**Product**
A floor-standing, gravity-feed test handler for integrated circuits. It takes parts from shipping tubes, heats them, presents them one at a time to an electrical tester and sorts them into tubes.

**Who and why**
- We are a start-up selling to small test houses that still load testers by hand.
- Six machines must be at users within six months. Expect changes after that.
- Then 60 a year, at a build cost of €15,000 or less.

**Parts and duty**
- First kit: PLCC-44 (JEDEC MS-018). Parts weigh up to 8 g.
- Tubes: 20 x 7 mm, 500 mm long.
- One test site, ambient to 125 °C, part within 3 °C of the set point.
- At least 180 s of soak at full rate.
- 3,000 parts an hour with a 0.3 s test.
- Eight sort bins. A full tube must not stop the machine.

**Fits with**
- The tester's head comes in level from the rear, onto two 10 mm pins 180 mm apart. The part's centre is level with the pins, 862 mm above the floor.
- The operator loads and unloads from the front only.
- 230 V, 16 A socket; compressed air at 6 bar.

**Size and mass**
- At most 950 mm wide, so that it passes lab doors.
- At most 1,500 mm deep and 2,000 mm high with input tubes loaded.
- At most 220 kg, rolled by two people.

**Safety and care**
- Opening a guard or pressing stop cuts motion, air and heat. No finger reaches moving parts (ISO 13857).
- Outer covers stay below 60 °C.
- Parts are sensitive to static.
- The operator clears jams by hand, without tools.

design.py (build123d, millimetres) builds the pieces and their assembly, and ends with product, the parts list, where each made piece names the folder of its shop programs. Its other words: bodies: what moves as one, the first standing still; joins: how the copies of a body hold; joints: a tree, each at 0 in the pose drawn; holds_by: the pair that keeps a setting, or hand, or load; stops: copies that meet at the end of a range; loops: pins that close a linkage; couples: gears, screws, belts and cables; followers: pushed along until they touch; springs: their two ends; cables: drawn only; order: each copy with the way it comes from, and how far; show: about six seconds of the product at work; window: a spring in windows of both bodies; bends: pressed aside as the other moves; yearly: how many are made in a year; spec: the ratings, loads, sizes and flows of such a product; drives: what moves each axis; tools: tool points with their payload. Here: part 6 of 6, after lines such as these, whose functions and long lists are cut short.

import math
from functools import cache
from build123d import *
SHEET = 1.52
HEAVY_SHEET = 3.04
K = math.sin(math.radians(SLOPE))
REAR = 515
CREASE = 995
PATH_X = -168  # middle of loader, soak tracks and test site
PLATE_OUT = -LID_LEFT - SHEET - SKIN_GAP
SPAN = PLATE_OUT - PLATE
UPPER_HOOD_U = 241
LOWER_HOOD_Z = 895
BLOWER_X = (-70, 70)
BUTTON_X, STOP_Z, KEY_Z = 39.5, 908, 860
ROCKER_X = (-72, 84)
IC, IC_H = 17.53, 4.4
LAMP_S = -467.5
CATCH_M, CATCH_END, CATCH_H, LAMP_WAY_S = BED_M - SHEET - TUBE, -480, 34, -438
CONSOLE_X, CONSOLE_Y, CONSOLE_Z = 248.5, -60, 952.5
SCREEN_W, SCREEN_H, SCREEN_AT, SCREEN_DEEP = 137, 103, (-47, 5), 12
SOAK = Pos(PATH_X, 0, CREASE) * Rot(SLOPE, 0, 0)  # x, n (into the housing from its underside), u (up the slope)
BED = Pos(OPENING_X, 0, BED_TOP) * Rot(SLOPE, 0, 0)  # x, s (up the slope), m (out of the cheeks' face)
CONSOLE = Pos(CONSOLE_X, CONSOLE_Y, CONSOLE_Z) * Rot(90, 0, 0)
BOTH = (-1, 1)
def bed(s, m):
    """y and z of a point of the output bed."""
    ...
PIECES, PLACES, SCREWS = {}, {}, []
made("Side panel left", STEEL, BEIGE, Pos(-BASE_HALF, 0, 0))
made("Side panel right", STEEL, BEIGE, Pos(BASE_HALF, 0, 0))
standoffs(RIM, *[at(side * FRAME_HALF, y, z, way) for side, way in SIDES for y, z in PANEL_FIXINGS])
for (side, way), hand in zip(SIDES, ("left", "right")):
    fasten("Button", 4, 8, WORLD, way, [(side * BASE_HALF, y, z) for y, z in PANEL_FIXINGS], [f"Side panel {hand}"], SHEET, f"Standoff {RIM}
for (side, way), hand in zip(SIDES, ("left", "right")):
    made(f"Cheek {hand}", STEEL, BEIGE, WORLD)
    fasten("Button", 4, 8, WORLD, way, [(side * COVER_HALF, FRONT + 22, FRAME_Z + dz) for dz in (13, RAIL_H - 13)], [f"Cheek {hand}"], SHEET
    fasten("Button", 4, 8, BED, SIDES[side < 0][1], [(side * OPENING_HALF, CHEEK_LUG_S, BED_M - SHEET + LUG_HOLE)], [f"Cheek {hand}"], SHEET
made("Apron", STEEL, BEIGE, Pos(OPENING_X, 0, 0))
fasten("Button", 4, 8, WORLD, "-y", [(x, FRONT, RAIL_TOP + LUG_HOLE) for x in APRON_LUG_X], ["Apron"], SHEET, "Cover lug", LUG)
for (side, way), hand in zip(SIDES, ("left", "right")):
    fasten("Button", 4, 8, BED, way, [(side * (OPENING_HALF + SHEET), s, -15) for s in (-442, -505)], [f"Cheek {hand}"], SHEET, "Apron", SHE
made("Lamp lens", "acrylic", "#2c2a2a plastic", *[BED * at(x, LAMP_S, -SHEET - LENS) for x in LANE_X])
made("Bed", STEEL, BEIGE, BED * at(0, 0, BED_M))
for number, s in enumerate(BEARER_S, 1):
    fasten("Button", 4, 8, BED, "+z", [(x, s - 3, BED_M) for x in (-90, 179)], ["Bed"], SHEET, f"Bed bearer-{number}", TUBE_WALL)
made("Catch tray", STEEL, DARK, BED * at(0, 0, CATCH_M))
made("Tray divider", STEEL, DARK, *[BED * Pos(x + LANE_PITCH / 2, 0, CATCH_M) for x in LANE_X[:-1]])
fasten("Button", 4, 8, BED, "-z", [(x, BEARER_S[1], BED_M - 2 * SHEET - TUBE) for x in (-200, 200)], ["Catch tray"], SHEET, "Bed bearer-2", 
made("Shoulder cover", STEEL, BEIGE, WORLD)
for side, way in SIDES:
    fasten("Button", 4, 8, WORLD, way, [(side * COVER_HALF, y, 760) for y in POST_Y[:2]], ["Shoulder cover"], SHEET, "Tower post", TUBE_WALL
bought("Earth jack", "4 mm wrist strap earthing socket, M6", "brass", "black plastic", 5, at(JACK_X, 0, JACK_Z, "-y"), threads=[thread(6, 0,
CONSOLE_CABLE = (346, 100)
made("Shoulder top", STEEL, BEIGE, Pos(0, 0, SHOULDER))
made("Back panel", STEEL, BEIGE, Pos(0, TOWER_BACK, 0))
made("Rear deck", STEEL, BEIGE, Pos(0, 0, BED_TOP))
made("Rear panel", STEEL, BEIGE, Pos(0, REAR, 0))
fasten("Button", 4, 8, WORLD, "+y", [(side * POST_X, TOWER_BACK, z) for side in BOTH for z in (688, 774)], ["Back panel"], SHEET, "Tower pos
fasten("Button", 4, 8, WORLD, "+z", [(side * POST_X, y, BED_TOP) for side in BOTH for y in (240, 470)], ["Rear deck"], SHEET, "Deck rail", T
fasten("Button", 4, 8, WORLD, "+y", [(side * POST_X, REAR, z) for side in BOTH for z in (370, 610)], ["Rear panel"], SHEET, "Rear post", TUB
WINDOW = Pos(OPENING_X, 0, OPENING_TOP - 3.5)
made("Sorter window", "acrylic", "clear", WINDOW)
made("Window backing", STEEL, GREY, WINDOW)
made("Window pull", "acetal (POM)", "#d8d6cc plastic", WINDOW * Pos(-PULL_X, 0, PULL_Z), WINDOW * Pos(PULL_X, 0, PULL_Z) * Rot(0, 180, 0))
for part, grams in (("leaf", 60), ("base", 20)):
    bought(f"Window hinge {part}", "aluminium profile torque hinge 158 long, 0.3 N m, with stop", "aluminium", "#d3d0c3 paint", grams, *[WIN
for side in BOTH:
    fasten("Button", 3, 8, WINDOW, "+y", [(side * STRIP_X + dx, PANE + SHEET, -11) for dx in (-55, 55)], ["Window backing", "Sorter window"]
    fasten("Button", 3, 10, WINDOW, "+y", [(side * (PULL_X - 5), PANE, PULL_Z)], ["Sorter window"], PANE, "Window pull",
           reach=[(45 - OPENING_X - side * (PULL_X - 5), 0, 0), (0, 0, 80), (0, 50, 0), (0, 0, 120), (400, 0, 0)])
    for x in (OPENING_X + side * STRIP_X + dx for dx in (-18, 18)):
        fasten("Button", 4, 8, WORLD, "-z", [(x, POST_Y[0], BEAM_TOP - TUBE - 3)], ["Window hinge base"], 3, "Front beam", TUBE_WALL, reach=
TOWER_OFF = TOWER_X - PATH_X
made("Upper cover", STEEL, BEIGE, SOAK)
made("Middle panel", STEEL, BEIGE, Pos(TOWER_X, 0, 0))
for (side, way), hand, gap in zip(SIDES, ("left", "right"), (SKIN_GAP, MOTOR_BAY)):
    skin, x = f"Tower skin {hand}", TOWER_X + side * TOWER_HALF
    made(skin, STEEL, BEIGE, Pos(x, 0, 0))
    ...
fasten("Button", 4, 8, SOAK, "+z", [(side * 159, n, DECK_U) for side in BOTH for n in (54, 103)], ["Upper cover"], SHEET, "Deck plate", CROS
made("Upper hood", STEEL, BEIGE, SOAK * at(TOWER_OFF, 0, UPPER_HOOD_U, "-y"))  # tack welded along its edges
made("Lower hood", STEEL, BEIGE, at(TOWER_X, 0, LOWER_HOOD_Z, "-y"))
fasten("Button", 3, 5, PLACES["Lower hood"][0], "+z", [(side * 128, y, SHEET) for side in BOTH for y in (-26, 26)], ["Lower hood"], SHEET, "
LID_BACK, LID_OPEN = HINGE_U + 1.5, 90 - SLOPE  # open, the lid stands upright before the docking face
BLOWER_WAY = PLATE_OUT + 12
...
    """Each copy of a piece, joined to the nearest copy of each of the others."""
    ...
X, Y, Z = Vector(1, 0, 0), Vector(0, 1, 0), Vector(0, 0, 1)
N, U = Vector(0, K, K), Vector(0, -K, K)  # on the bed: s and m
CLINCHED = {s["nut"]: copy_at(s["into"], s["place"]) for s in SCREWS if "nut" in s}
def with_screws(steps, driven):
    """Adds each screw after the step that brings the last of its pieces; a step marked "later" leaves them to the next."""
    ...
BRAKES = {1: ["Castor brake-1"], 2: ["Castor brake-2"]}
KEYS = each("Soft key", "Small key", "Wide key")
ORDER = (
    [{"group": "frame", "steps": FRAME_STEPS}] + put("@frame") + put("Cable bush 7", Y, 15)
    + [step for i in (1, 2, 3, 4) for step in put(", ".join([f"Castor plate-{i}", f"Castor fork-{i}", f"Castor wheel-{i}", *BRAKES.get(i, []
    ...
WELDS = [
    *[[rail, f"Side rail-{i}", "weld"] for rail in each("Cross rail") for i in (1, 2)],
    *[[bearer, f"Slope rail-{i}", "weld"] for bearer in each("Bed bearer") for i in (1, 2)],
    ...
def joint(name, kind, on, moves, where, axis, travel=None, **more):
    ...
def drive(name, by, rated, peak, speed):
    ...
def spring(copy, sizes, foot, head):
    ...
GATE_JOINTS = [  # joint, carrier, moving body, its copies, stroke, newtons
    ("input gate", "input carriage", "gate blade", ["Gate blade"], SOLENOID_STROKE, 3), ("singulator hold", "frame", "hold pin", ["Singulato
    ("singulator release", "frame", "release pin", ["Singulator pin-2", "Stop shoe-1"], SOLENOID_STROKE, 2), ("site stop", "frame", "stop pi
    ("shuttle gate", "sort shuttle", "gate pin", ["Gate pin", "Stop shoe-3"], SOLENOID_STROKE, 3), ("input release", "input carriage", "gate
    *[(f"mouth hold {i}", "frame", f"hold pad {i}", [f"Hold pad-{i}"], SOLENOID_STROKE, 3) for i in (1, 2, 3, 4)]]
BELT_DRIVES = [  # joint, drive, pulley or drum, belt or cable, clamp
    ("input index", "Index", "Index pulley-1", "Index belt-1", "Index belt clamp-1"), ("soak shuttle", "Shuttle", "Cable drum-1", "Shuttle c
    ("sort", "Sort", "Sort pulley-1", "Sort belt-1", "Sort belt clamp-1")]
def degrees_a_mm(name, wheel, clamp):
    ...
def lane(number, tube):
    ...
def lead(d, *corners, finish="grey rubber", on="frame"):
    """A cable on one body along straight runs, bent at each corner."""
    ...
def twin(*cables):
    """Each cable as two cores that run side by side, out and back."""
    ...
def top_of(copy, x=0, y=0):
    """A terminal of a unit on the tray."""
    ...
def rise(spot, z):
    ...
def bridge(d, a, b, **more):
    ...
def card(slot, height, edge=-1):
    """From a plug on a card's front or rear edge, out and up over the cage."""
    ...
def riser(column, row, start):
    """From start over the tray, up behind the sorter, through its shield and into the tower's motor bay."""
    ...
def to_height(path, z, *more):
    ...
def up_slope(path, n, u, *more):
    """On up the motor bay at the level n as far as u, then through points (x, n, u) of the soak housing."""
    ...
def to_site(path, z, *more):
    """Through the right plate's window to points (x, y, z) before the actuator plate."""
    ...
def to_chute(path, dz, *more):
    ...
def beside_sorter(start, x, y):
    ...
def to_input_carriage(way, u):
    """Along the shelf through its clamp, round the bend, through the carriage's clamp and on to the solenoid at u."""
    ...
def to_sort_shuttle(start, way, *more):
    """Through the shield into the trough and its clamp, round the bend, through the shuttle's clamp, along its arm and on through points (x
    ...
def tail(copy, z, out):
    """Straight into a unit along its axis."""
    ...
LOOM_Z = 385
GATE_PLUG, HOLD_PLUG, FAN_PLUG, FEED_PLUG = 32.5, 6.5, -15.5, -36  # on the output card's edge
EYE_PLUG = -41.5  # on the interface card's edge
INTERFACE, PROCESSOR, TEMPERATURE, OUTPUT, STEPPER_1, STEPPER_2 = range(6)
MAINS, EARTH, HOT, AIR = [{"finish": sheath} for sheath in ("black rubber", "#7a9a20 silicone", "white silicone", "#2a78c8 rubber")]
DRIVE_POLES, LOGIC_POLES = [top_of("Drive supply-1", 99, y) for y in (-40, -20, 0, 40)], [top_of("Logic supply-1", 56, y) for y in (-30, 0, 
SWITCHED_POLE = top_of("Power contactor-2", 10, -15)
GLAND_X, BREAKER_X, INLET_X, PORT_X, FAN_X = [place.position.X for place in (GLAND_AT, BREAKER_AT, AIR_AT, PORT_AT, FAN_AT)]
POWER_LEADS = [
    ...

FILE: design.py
    *[bridge(d, a, b, finish="red rubber") for d, a, b in (
        (4, DRIVE_POLES[1], top_of("Safety relay-1", 32, -6)), (5, DRIVE_POLES[2], top_of("Power contactor-1", 10, 15)), (5, top_of("Power contactor-1", 0, -15), top_of("Power contactor-2", 0, 15)),
        *[(4, top_of("Safety relay-1", 10 * i + 12, 6), top_of(f"Power contactor-{i}", -28)) for i in (1, 2)])],
    lead(4, *to_height(beside_sorter(rise(LOGIC_POLES[1], 300), CONSOLE_CABLE[0] + 4, CONSOLE_CABLE[1]), 848, (CONSOLE_X + SCREEN_AT[0] + 48, CONSOLE_CABLE[1], 848)), finish="red rubber"),
    lead(4, *rise(DRIVE_POLES[0], LOOM_Z), *card(INTERFACE, 41.5)[::-1], finish="red rubber"),
    lead(5, *to_height(riser(2, 2, rise(top_of("Safety relay-1", -32, 6), 360)), STOP_Z, (42, 42 - SHEET, STOP_Z)), **MAINS),
    lead(5, *to_height(riser(2, 1, rise(top_of("Safety relay-1", -20, -6), 368)), KEY_Z, (42, 42 - SHEET, KEY_Z)), **MAINS),
    lead(6, *up_slope(riser(4, 0, rise(top_of("Heater relay-1", -10, 15), 340)), 56, 98, (2 * SOAK_PITCH + 4.8, 56, 98)), **HOT),
    *twin(*[lead(3, *[point(SOAK, *spot) for spot in [(2 * SOAK_PITCH - 4.4, 52, 95), (2 * SOAK_PITCH - 4.4, 43, 95), *by, (100, 43, u + 9), (100, UNDER_N - 13, u + 9)]], **HOT)
            for u, by in zip(HEATER_U, ([], [], [(112, 43, 180), (112, 43, 285)]))],
          lead(3, *to_chute(riser(3, 2, rise(top_of("Heater relay-2", -10, 15), 330)), 5, (60, 110, 925), (50, 110, 940), (TRACK_HALF + 6, 110, 940)), **HOT)),
    *[lead(5, *rise(pole, LOOM_Z + 7 * slot), *card(slot, height)[::-1], finish="red rubber") for pole, slot, height in (
        (DRIVE_POLES[0], OUTPUT, FEED_PLUG), (LOGIC_POLES[0], PROCESSOR, -30), (SWITCHED_POLE, OUTPUT, FEED_PLUG), (SWITCHED_POLE, STEPPER_1, -30), (SWITCHED_POLE, STEPPER_2, -30))],
    *twin(bridge(3, LOGIC_POLES[1], (FAN_X + 50, REAR - 14, SERVICE_Z + 60), finish="red rubber"))]
MOTOR_LEADS = [
    lead(5, *up_slope(riser(4, 1, card(STEPPER_2, 25)), 66, INDEX_U - NEMA[17]["side"] / 2)),
    lead(5, *to_height(riser(3, 0, card(STEPPER_1, 0)), CABLE_Z, (51, CABLE_Y - BELT_LEVEL - 48, CABLE_Z))),
    lead(5, *to_height(riser(5, 2, card(STEPPER_1, 25)), AXIS_Z, (69, SITE_Y - NEMA[17]["side"] / 2, AXIS_Z))),
    *twin(lead(4, *to_height(beside_sorter(card(STEPPER_1, 40.5), -363.5, 94), 930, (-356.5, 94, 950)), *[point(place_of("Tilt encoder-1"), x, y, 6) for x, y in ((-20, -20), (-9.2, -9.2))])),
    lead(6, *card(STEPPER_2, 0), (*point(SORT_DRIVE, z=-115)[:2], LOOM_Z + 35), *tail("Sort motor-1", -72, -43)),
    lead(4, *card(STEPPER_2, 40.5), (*point(SORT_DRIVE, -10, z=-115)[:2], LOOM_Z + 35), *[point(SORT_DRIVE, -10, z=z) for z in (-115, -72)])]
OUTPUT_LEADS = twin(
    *[lead(3, *to_site(riser(1, 0, card(OUTPUT, GATE_PLUG)), 895, (60, 42, 895), (45, 42, z), (9.5, 42, z))) for z in (HOLD_Z, RELEASE_Z, SITE_STOP_Z - STOP_OFFSET)],
    *[lead(3, *up_slope(riser(1, 1, card(OUTPUT, HOLD_PLUG)), 12, 380, (201, 12, 440), (201, 35, 467), (150, 35, 467), (x + 20, 40, 465), (x + 6.7, 40, PAD_U - 6.7))) for x in INPUT_X],
    *[lead(3, *up_slope(riser(0, 1, card(OUTPUT, HOLD_PLUG)), 40, UPPER_HOOD_U + du, (BLOWER_WAY, -16, UPPER_HOOD_U + du), *by, (x + 27, -16, UPPER_HOOD_U)))
      for x, du, by in zip(BLOWER_X, (2, -2), ([(120, -16, UPPER_HOOD_U + 42), (20, -16, UPPER_HOOD_U + 42)], []))],
    lead(4, *up_slope(riser(3, 1, card(OUTPUT, FAN_PLUG)), 50, 200, (BEACON_X - PATH_X, 100, 300), (BEACON_X - PATH_X, 100, 100 - BEACON_Y / K)), point(BEACON)),
    lead(2, *to_site(riser(1, 0, card(OUTPUT, FAN_PLUG)), 888, (80, 20, LOWER_HOOD_Z), (TOWER_OFF, 20, LOWER_HOOD_Z), (TOWER_OFF, 0, LOWER_HOOD_Z))),
    *[lead(3, *card(OUTPUT, HOLD_PLUG), *rise(spot, LOOM_Z + 21)[::-1]) for spot in (top_of("Air valve-1", -32), top_of("Air regulator-1", -16, -16))])
FLAT_CABLES = [  # the three cores of each shuttle eye are drawn as one way
    *[to_input_carriage(way, u + side) for (u, side), way in zip([(u, side) for u in GATE_U for side in (1, -1)], (-1.5, -0.5, 0.5, 1.5))],
    *[to_sort_shuttle(card(OUTPUT, GATE_PLUG + side), 1 + side / 2, (SORT_HALF + 5, 14, 14), (SORT_HALF + 3, side, -6), (9.4, side, -6)) for side in BOTH],
    *[to_sort_shuttle(card(INTERFACE, EYE_PLUG + side), side / 2 - 1, *[(x, s, SORT_TOP + 7 - side) for x, s in ((SORT_HALF + 3, 18), (side * EYE_X, 18), (side * EYE_X, 7))]) for side in BOTH]]

SIGNAL_LEADS = [
    *[lead(2, *[point(CAGE, x + 1, CARD_L / 2 + out, 25) for x, out in ((a, 0), (a, 12), (b, 12), (b, 0))]) for a, b in zip(CARD_X, CARD_X[1:])],  # the cards' bus
    lead(5, *card(INTERFACE, -15, 1), *rise((PORT_X, REAR - 40, SERVICE_Z), LOOM_Z)[::-1], point(place_of("Tester port-1"), z=-12)),
    lead(5, *card(INTERFACE, -25), *rise(top_of("Fibre amplifier-1", -50, -20), LOOM_Z)[::-1]),
    *[lead(3, *to_height(beside_sorter(card(INTERFACE, 0), -363.5, y), *by), *tail(f"Home sensor-{i}", -6, -10))
      for i, y, by in ((1, 105, [966]), (2, 100, [CREASE + 72 / K - 100]))],
    lead(3, *beside_sorter(card(INTERFACE, 0), SORTER_LEFT - 56, SORT_HOME[0]), *tail("Home sensor-3", -6, -10)),
    lead(3, *to_site(riser(0, 0, card(INTERFACE, 25)), 882, (0, 32, 882), (-32, 32, 882), (-32, 32, SITE_Z), (-18.5, 32, SITE_Z))),
    *twin(lead(3, *up_slope(riser(5, 1, rise(top_of("Safety relay-1", -10, -6), 376)), 60, 300, (237, 108, 350), (237, 108, 406), (SPAN - 12, 108, 406), (SPAN - 5, 115, 451))),
          lead(3, *to_height(beside_sorter(rise(top_of("Safety relay-1", 0, -6), 448), -363.5, 120), 738, (SORTER_LEFT + 6, 90, 738), *[point(WINDOW_SWITCH, -6, y, 6) for y in (30, 8)])),
          *[lead(3, *up_slope(riser(5, 0, card(INTERFACE, 25)), 30, 466, (x + 40, 34, 464), (x + 12, 27, 474))) for x in ROCKER_X]),
    *[lead(3, *card(TEMPERATURE, -25), *rise(top_of(f"Heater relay-{i}", -10, -15), LOOM_Z + 14)[::-1]) for i in (1, 2)],
    lead(2, *up_slope(riser(1, 2, card(TEMPERATURE, 25)), 48, 97, (120, 48, 97), (70, 48, 125), (0, 48, PROBE_U), (0, UNDER_N - 8, PROBE_U)), **HOT),
    lead(2, *to_chute(riser(3, 2, card(TEMPERATURE, 0)), -5, (60, 112, 885), (TRACK_HALF + 8, 112, 885)), **HOT),
    lead(5, *to_height(beside_sorter(card(PROCESSOR, 30), CONSOLE_CABLE[0], CONSOLE_CABLE[1] + 4), 854, (CONSOLE_X + SCREEN_AT[0] + 48, CONSOLE_CABLE[1] + 4, 854))),
    lead(4, *to_height(beside_sorter(card(PROCESSOR, 15), CONSOLE_CABLE[0], CONSOLE_CABLE[1] - 4), CONSOLE_Z + KEYPAD_PLUG[1], point(CONSOLE, *KEYPAD_PLUG, KEYPAD_Z))),
    lead(1.5, *tail("Console lock-1", -26, -8)[::-1], *[point(CONSOLE, *LOCK_PLUG, z) for z in (-36, KEYPAD_Z)]),
    lead(4, *card(PROCESSOR, 0), (281, bed(-110, -21)[0], LOOM_Z + 7), *[point(BED, x, s, -21) for x, s in ((310, -110), (310, EYE_S + 10), (CLIP_X[-1] + 8, EYE_S + 10))]),
    *twin(lead(3, *card(PROCESSOR, 0), (290, bed(-100, -47)[0], LOOM_Z + 7), *[point(BED, x, s, -47) for x, s in ((319, -100), (319, EYE_S))], point(PLACES["Lane emitter board"][0], EMITTER_END))),
    lead(3, *card(PROCESSOR, -15), (291, -120, LOOM_Z + 7),
         *[point(BED, x, LAMP_WAY_S, m) for x, m in ((320, -110), (320, CATCH_M + CATCH_H / 2), (CLIP_X[6] + 5, CATCH_M + CATCH_H / 2), (CLIP_X[6] + 5, -14))], point(BED, CLIP_X[6], LAMP_S + 17, -14))]
AMPLIFIERS = [rise(top_of("Fibre amplifier-1", x, -25), 372) for x in range(-80, 81, 10)]
FIBRES = [
    *[lead(1.5, *up_slope(riser(1, 2, start), 52, 89, (134, 52, 89), (134, 52, -25), (x, 52, FIBRE_U), (x, UNDER_N - 8, FIBRE_U)), **HOT) for x, start in zip(SOAK_X, AMPLIFIERS)],
    *[lead(1.5, *to_chute(riser(3, 2, start), 0, *by, (0, 152, z), (0, SLOT_BACK + HEAVY_SHEET + 8, z)), **HOT)
      for z, start, by in zip(SITE_FIBRES, AMPLIFIERS[8:], ([(27, 152, 900), (27, 152, SITE_FIBRES[0])], [], []))],
    *[lead(1.5, *up_slope(riser(1, 1, start), 12, 380, (201, 12, 440), (201, 32, MOUTH_EYE_U), (x, 32, MOUTH_EYE_U), (x, UNDER_N - 8, MOUTH_EYE_U)), **HOT) for x, start in zip(INPUT_X, AMPLIFIERS[11:])],
    *[lead(1.5, *up_slope(riser(1, 1, start), 60, 300, (201, 96, 345), (PLATE_OUT + 13, 96, u), (PLATE_OUT + 13, AXIS_N, u), (PLATE_OUT + 8, AXIS_N, u)), **HOT) for u, start in zip(GAP_U, AMPLIFIERS[15:])],
    *[lead(1.5, *up_slope(beside_sorter(start, -363.5, 88), 94, 100, (-195.5, 94, u), (-195.5, AXIS_N, u), (-PLATE_OUT - 8, AXIS_N, u)), **HOT) for u, start in zip(GAP_U, AMPLIFIERS[15:])]]
HOSES = [
    lead(8, (INLET_X, REAR - 12, SERVICE_Z), (INLET_X, REAR - 35, SERVICE_Z), *[point(place_of("Air regulator-1"), 0, y, 55) for y in (42, 21)], **AIR),
    bridge(6, top_of("Air regulator-1", 16, -16), top_of("Air valve-1", 32), **AIR),
    *[lead(4, *to_site(riser(i, 0, rise(top_of("Air valve-1", 15 * i - 10), 345)), 868 + 6 * i, (90, y, SITE_Z), (28.5, y, SITE_Z)), **AIR)
      for i, y in enumerate(fitting.position.Y for fitting in PLACES["Air fitting"])]]

product = {
    "name": "Gravity-feed IC test handler",
    "yearly": 60,
    "pieces": PIECES,
    "bodies": {
        "frame": [],
        "input carriage": body("Index carriage", "Index cap", "Ball bush 10", "Index belt clamp", "Solenoid-1", "Solenoid-6", "Index flex arm", "Flex clamp-2"),
        "spline shaft": body("Spline shaft", "Bearing inner", "Coupling", "Tilt motor shaft", "Tilt encoder hub"),
        "yoke": body("Yoke", "Belt clamp", "Rod bush", "Journal bush", "Tilt stop pin"),
        "rope tensioner": body("Tension block", "Shuttle idler stud"),
        "ejector": body("Ejector", "Ejector washer"),
        "barrel": body("Barrel", "Barrel jaw", "Spline sleeve"),
        "plunger": body("Piston rod", "Plunger ram", "Stop nut-1", "Stop nut-2", "Lead pusher"),
        "sort shuttle": body("Sort carriage", "Sort cap", "Shuttle eye", "Ball bush 12", "Sort belt clamp", "Solenoid-5", "Sort flex arm", "Flex clamp-4"),
        **{moves: body(f"Solenoid plunger-{i}", *parts) for i, (_, _, moves, parts, _, _) in enumerate(GATE_JOINTS, 1)},
        **{f"{name.lower()} rotor": body(f"{name} motor shaft", wheel, f"Set screw-{i}") for i, (_, name, wheel, _, _) in enumerate(BELT_DRIVES, 1)},
        **{f"{name.lower()} idler": body(f"{name} idler") for _, name, _, _, _ in BELT_DRIVES},
        **{f"blower {i}": body(f"Blower shaft-{i}", f"Blower wheel-{i}", f"Set screw-{4 + i}") for i in (1, 2)},
        "lid": body("Lid", "Inner door", "Lid felt", "Door seal", "Hinge doubler", "Lid hinge leaf", "Latch keeper", "Lid handle"),
        **{f"latch {i}": body(f"Latch lever-{i}") for i in (1, 2)},
        "window": body("Sorter window", "Window backing", "Window pull", "Window hinge leaf", "Window magnet"),
        **{f"fork {i}": body(f"Castor fork-{i}", *BRAKES.get(i, [])) for i in (1, 2, 3, 4)},
        **{f"wheel {i}": body(f"Castor wheel-{i}") for i in (1, 2, 3, 4)},
        **{f"key {i}": [key] for i, key in enumerate(KEYS, 1)},
    },
    "joins": [
        *WELDS, *joined("weld", "Upper hood", "Upper cover"), *joined("weld", "Lamp post", "Apron"),
        *joined("press", "Castor brake", "Castor fork"),  # the pedal rocks on its rivet and presses on the tyre
        *joined("weld", "Tube ledge", "Bed"), *joined("weld", "Tray divider", "Catch tray"), *[[nut, sheet, "press"] for nut, sheet in CLINCHED.items()],
        *joined("glue", "Ball bush 10", "Index carriage"), *joined("glue", "Ball bush 12", "Sort carriage"), *joined("press", "Spline sleeve", "Barrel"),
        *joined("press", "Bearing inner", "Spline shaft"), ["Bearing outer-1", "Tower plate left-1", "glue"],  # glue in a bore: retaining compound
        *joined("press", "Docking pin", "Docking plate"), *joined("press", "Roller pin", "Tube holder"), *joined("press", "Site pin", "Site track"),
        *[join for name in ("Rod bush", "Journal bush", "Tilt stop pin") for join in joined("press", name, "Yoke")],
        *[[shoe, pin, "glue"] for shoe, pin in zip(each("Stop shoe"), each("Singulator pin-2", "Site stop pin", "Gate pin"))],  # stretched on, with silicone adhesive
        *joined("press", "Insert", "Console bezel"), *joined("clamp", "Rod collar", "Cross rod"),
        *[[plug, tube, "press"] for plug, tube in zip(each("Tube plug"), each("Shipping tube"))],
        *joined("clamp", "Coupling", "Spline shaft", "Tilt motor shaft"), *joined("clamp", "Tilt encoder hub", "Spline shaft"),
        *joined("clamp", "Bumper 10", "Index rod-1"), *joined("clamp", "Bumper 8", "Yoke rod"), *joined("clamp", "Bumper 12", "Sort rod-1"),
        *joined("clamp", "Stop collar 10", "Index rod-1"), *joined("clamp", "Stop collar 8", "Yoke rod"), *joined("clamp", "Stop collar 12", "Sort rod-1"),
        *joined("solder", "Key contact", "Keypad board"), *joined("snap", "Load switch", "Upper cover"), *joined("rests", "Shipping tube", "Bed"), *joined("rests", "Air hose", "Exhaust pipe"),
        *joined("snap", "Cable bush 7", "Tower post"), *joined("snap", "Cable bush 14-1", "Upper cover"), *joined("snap", "Cable bush 14-2", "Sorter shield"),
        *joined("snap", "Cable bush 14-3", "Tray divider"), *joined("snap", "Cable bush 20-1", "Soak liner"), *joined("snap", "Cable bush 20-2", "Site liner"),
        *joined("glue", "Hot surface sign", "Upper cover"), *joined("glue", "Lamp lens", "Apron"), *joined("glue", "Exhaust pipe", "Tower plate right"),
        *joined("glue", "Side felt left", "Tower plate left"), *joined("glue", "Side felt right", "Tower plate right"), *joined("glue", "End felt", "Slope plate"),
        *joined("glue", "Floor felt", "Slope plate"), *joined("glue", "Front felt", "Actuator plate"), *joined("glue", "Rear felt", "Docking plate"),
        *joined("glue", "Hinge felt", "Soak liner"), *joined("glue", "Window magnet", "Sorter window"),
        *joined("glue", "Sill felt", "Site liner"), *joined("glue", "Lid felt", "Lid"), *joined("glue", "Door seal", "Inner door"),  # silicone adhesive
    ],
    "joints": [
        joint("input index", "slide", "frame", "input carriage", INDEX, X, [-INDEX_TRAVEL, INDEX_TRAVEL]),
        joint("soak shuttle", "slide", "frame", "yoke", AXIS, X, [-SHUTTLE_TRAVEL, SHUTTLE_TRAVEL]),
        joint("shuttle tilt", "hinge", "frame", "spline shaft", AXIS, X, [-TILT_NOW, TILT_SWING - TILT_NOW]),
        joint("spline", "slide", "spline shaft", "barrel", AXIS, X, [-SHUTTLE_TRAVEL, SHUTTLE_TRAVEL]),
        joint("plunge", "slide", "frame", "plunger", CYLINDER, Y, [0, PLUNGE]),
        joint("ejector", "slide", "frame", "ejector", SITE * EJECTOR_AT, Y, [0, EJECTOR_TRAVEL]),
        joint("rope tensioner", "slide", "frame", "rope tensioner", SHUTTLE_IDLER, X, [-TENSION_PLAY, TENSION_PLAY], holds_by="load"),
        joint("sort", "slide", "frame", "sort shuttle", SORT, X, SORT_RANGE),
        *[joint(name, "slide", on, moves, gate, -Vector(axis_of(gate)), [0, stroke]) for (name, on, moves, _, stroke, _), gate in zip(GATE_JOINTS, GATES)],
        *[joint(f"{name.lower()} {part}", "hinge", "rope tensioner" if (name, part) == ("Shuttle", "idler") else "frame", f"{name.lower()} {part}",
                PLACES[f"{name} {piece}"][0], axis_of(PLACES[f"{name} {piece}"][0]))
          for _, name, _, _, _ in BELT_DRIVES for part, piece in (("rotor", "motor"), ("idler", "idler"))],
        *[joint(f"blower {i}", "hinge", "frame", f"blower {i}", blower, N) for i, blower in enumerate(BLOWERS, 1)],
        # A draw latch goes over centre by a link inside its lever; drawn with one hinge
        *[joint(f"latch {i}", "hinge", "frame", f"latch {i}", latch * Pos(0, 0, 6), X, [0, 50], holds_by=[f"Latch lever-{i}", f"Latch base-{i}"]) for i, latch in enumerate(PLACES["Latch lever"], 1)],
        joint("lid", "hinge", "frame", "lid", PLACES["Lid hinge base"][0], -X, [0, LID_OPEN], after={"latch 1": 50, "latch 2": 50}, holds_by=["Lid hinge leaf-1", "Lid hinge base-1"]),
        joint("window", "hinge", "frame", "window", WINDOW * Pos(0, -3, 0), -X, [0, 90], holds_by=["Window hinge leaf-1", "Window hinge base-1"]),
        *[joint(f"swivel {i}", "hinge", "frame", f"fork {i}", fork, Z) for i, fork in enumerate(PLACES["Castor fork"], 1)],
        *[joint(f"wheel {i}", "hinge", f"fork {i}", f"wheel {i}", wheel, axis_of(wheel), **({"holds_by": [f"Castor fork-{i}", f"Castor wheel-{i}"]} if i in BRAKES else {}))
          for i, wheel in enumerate(PLACES["Castor wheel"], 1)],
        # A key goes on 0.25 with its switch's button, whose spring brings it back; only its free travel is a joint
        *[joint(f"key {i}", "slide", "frame", f"key {i}", place_of(key), Y, [0, KEY_PLAY]) for i, key in enumerate(KEYS, 1)],
    ],
    "stops": [
        {"joint": "lid", "at": LID_OPEN, "between": ["Lid-1", "Lid hinge base-1"]},
        {"joint": "site stop", "at": STOP_STROKE, "between": ["Stop link-1", "Actuator plate-1"]},
        *[{"joint": f"key {i}", "at": KEY_PLAY, "between": [key, f"Key contact-{i}"]} for i, key in enumerate(KEYS, 1)],
        {"joint": "plunge", "at": PLUNGE, "between": ["Stop nut-1", "Site track-1"]},
        {"joint": "ejector", "at": 0, "between": ["Ejector washer-1", "Contactor body-1"]},
        {"joint": "ejector", "at": EJECTOR_TRAVEL, "between": ["Ejector-1", "Contactor body-1"]},
        {"joint": "shuttle tilt", "at": -TILT_NOW, "between": ["Barrel jaw-1", "Tilt stop pin-1"]},
        {"joint": "shuttle tilt", "at": TILT_SWING - TILT_NOW, "between": ["Barrel-1", "Yoke-1"]},
        {"joint": "rope tensioner", "at": -TENSION_PLAY, "between": ["Tension block-1", "Shoulder screw-1"]},
        {"joint": "rope tensioner", "at": TENSION_PLAY, "between": ["Tension block-1", "Tower plate left-1"]},
        *[{"joint": "input index", "at": side * INDEX_TRAVEL, "between": ["Index carriage-1", f"Bumper 10-{i}"]} for i, side in enumerate(BOTH, 1)],
        *[{"joint": "soak shuttle", "at": side * SHUTTLE_TRAVEL, "between": ["Yoke-1", f"Bumper 8-{i}"]} for i, side in enumerate(BOTH, 1)],
        *[{"joint": "sort", "at": end, "between": ["Sort carriage-1", f"Bumper 12-{i}"]} for i, end in enumerate(SORT_RANGE, 1)],
    ],
    "followers": [{"joint": "ejector", "between": ["Ejector-1", "Lead pusher-1"], "toward": -1}],
    "springs": [spring("Ejector spring-1", EJECTOR_SPRING, "ejector", "frame"), *[spring(copy, TENSION_SPRING, "frame", "rope tensioner") for copy in each("Tension spring")]],
    "loops": [{"between": ["yoke", "barrel"], "at": point(AXIS), "axis": list(X)}],
    "couples": [
        *[{"follows": f"{name.lower()} rotor", "drive": axis, "ratio": degrees_a_mm(name, wheel, clamp), "between": [wheel, clamp], "belt": belt} for axis, name, wheel, belt, clamp in BELT_DRIVES],
        *[{"follows": f"{name.lower()} idler", "drive": f"{name.lower()} rotor", "between": [f"{name} idler-1", wheel], "belt": belt} for _, name, wheel, belt, _ in BELT_DRIVES],
    ],
    "bends": [*[[f"Leaf stop-{i}", "Barrel jaw-1"] for i in (4, 5, 8)], ["Leaf stop-9", "Gate blade-1"]],
    "drives": [
        drive("input index", ["Index motor", "Index motor shaft"], 26, 62, 200),  # 0.4 N m on a radius of 6.4
        drive("soak shuttle", ["Shuttle motor", "Shuttle motor shaft"], 25, 52, 800),  # 0.5 N m on a radius of 9.5
        drive("shuttle tilt", ["Tilt motor", "Tilt motor shaft"], 0.3, 0.4, 600),
        drive("plunge", ["Plunger cylinder", "Piston rod"], 100, 110, 160),  # 16 mm bore at 5.5 bar
        drive("sort", ["Sort motor", "Sort motor shaft"], 24, 83, 1500),  # 0.35 N m at 1000 rpm and 1.2 N m at rest, on a radius of 14.3
        *[drive(name, [f"Solenoid-{i}", f"Solenoid plunger-{i}"], force, 2 * force, 50 * stroke) for i, (name, _, _, _, stroke, force) in enumerate(GATE_JOINTS, 1)],
        *[drive(f"blower {i}", [f"Blower motor-{i}", f"Blower shaft-{i}"], 0.03, 0.08, 16800) for i in (1, 2)],
    ],
    "tools": [{"on": "Index carriage-1", "at": point(INDEX, 0, INDEX_TOP), "payload_kg": 0.016}, {"on": "Barrel-1", "at": point(BARREL, 0, 0, POCKET_END + IC / 2), "payload_kg": 0.008},
              {"on": "Lead pusher-1", "at": point(SITE, 0, SLOT_FRONT), "payload_kg": 0.008}, {"on": "Sort carriage-1", "at": point(SORT, 0, (SHOE + IC) / 2, SORT_TOP), "payload_kg": 0.008}],
    # Rails: 230 V 16 A from the plug through gland, breaker and filter to the fused terminal rail, and on to both supplies.
    #   Earth wires to tray, service panel, tower, soak plate, site track, actuator plate and wrist strap jack.
    #   5 V 6 A and 12 V 3 A from the logic supply, always on: cards, keypad, lamps, lane beams; monitor, cage fan.
    #   24 V 14.6 A from the drive supply, always on: safety relay; sensors (1.25 A fuse on the interface card); beacon and hood fan (2 A fuse on the output card).
    #   Through both contactors in series, two poles: 230 V for the heater relays (soak 5.9 A through the cut-out, site 0.7 A).
    #   Their third pole: 24 V for the stepper cards (5 A fuse on each), and for solenoids, valves and blowers (three 2 A fuses on the output card).
    # Stop button, lid switch and window switch lie in both channels of the safety relay, which feeds the contactors' coils and reads their mirror contacts;
    #   the key switch resets it. Each of the three cuts drives, blowers, air and heat, while beacon, sensors and cooling fans stay alive.
    # Stepper card 1: shuttle motor, tilt motor and its encoder. Stepper card 2: index motor, sort motor and its encoder. 2 A a phase, MOTOR_LEADS, 0.5 mm2.
    #   After each reset the tilt homes first, down to its stop and back to the encoder's index; only then may the yoke move.
    # Output card: six gate solenoids and two pairs of mouth holds, 0.3 A a coil; two blowers 0.7 A; plunger valve, dump valve, beacon and hood fan 0.1 A. OUTPUT_LEADS, 0.25 mm2.
    # Temperature card: two probes in, two heater relays out. Interface card: tester port, home sensors, 17 fibre amplifiers,
    #   piston and load switches, shuttle eyes. Processor card: monitor, keypad, lamps, lane beams. SIGNAL_LEADS.
    # Both carriages are reached by FLAT_CABLES, 0.25 mm2, clamped at each end and rolling on a shelf and in a trough.
    # The tester that docks to the test socket plugs onto its 44 tails. The soak heaters' neutral runs past the cut-out; drawn ending at it
    # Air at 5.5 bar runs from the inlet through regulator and valve to both ends of the cylinder; its hoses are drawn as cables
    "cables": [*POWER_LEADS, *MOTOR_LEADS, *OUTPUT_LEADS, *FLAT_CABLES, *SIGNAL_LEADS, *FIBRES, *HOSES],
    "order": with_screws(ORDER, set())[0],
    "show": [{"move": move, "seconds": seconds} for move, seconds in [
        ({"input index": INPUT_X[0], "soak shuttle": SOAK_X[7]}, 0.6), ({"input gate": SOLENOID_STROKE, "shuttle tilt": -TILT_NOW}, 0.3), ({"input gate": 0, "shuttle tilt": 0}, 0.3),
        ({"input index": SOAK_X[7], "soak shuttle": 0, "mouth hold 1": SOLENOID_STROKE, "mouth hold 2": SOLENOID_STROKE}, 0.8),
        ({"mouth hold 1": 0, "mouth hold 2": 0, "input release": SOLENOID_STROKE, "shuttle tilt": TILT_SWING - TILT_NOW, "singulator hold": SOLENOID_STROKE}, 0.4),
        ({"input release": 0, "shuttle tilt": 0, "singulator hold": 0}, 0.3), ({"singulator release": SOLENOID_STROKE}, 0.2), ({"singulator release": 0, "plunge": PLUNGE}, 0.3),
        ({"plunge": 0}, 0.3), ({"site stop": STOP_STROKE}, 0.2), ({"site stop": 0, "sort": lane(8, 1), "input index": 0}, 0.8), ({"shuttle gate": SOLENOID_STROKE}, 0.2),
        ({"shuttle gate": 0, "sort": 0, "plunge": PLUNGE}, 0.7), ({"plunge": 0, "site stop": STOP_STROKE}, 0.2), ({"site stop": 0, "sort": lane(1, 0)}, 0.4),
        ({"shuttle gate": SOLENOID_STROKE}, 0.2), ({"shuttle gate": 0, "sort": 0}, 0.4)]],
    "spec": {"grams": 190000,
             "volts": 230, "watts": 1900, "hot": {"Soak plate-1": 125, "Site track-1": 125, **dict.fromkeys(each("Strip heater", "Site heater"), 150)}},
}
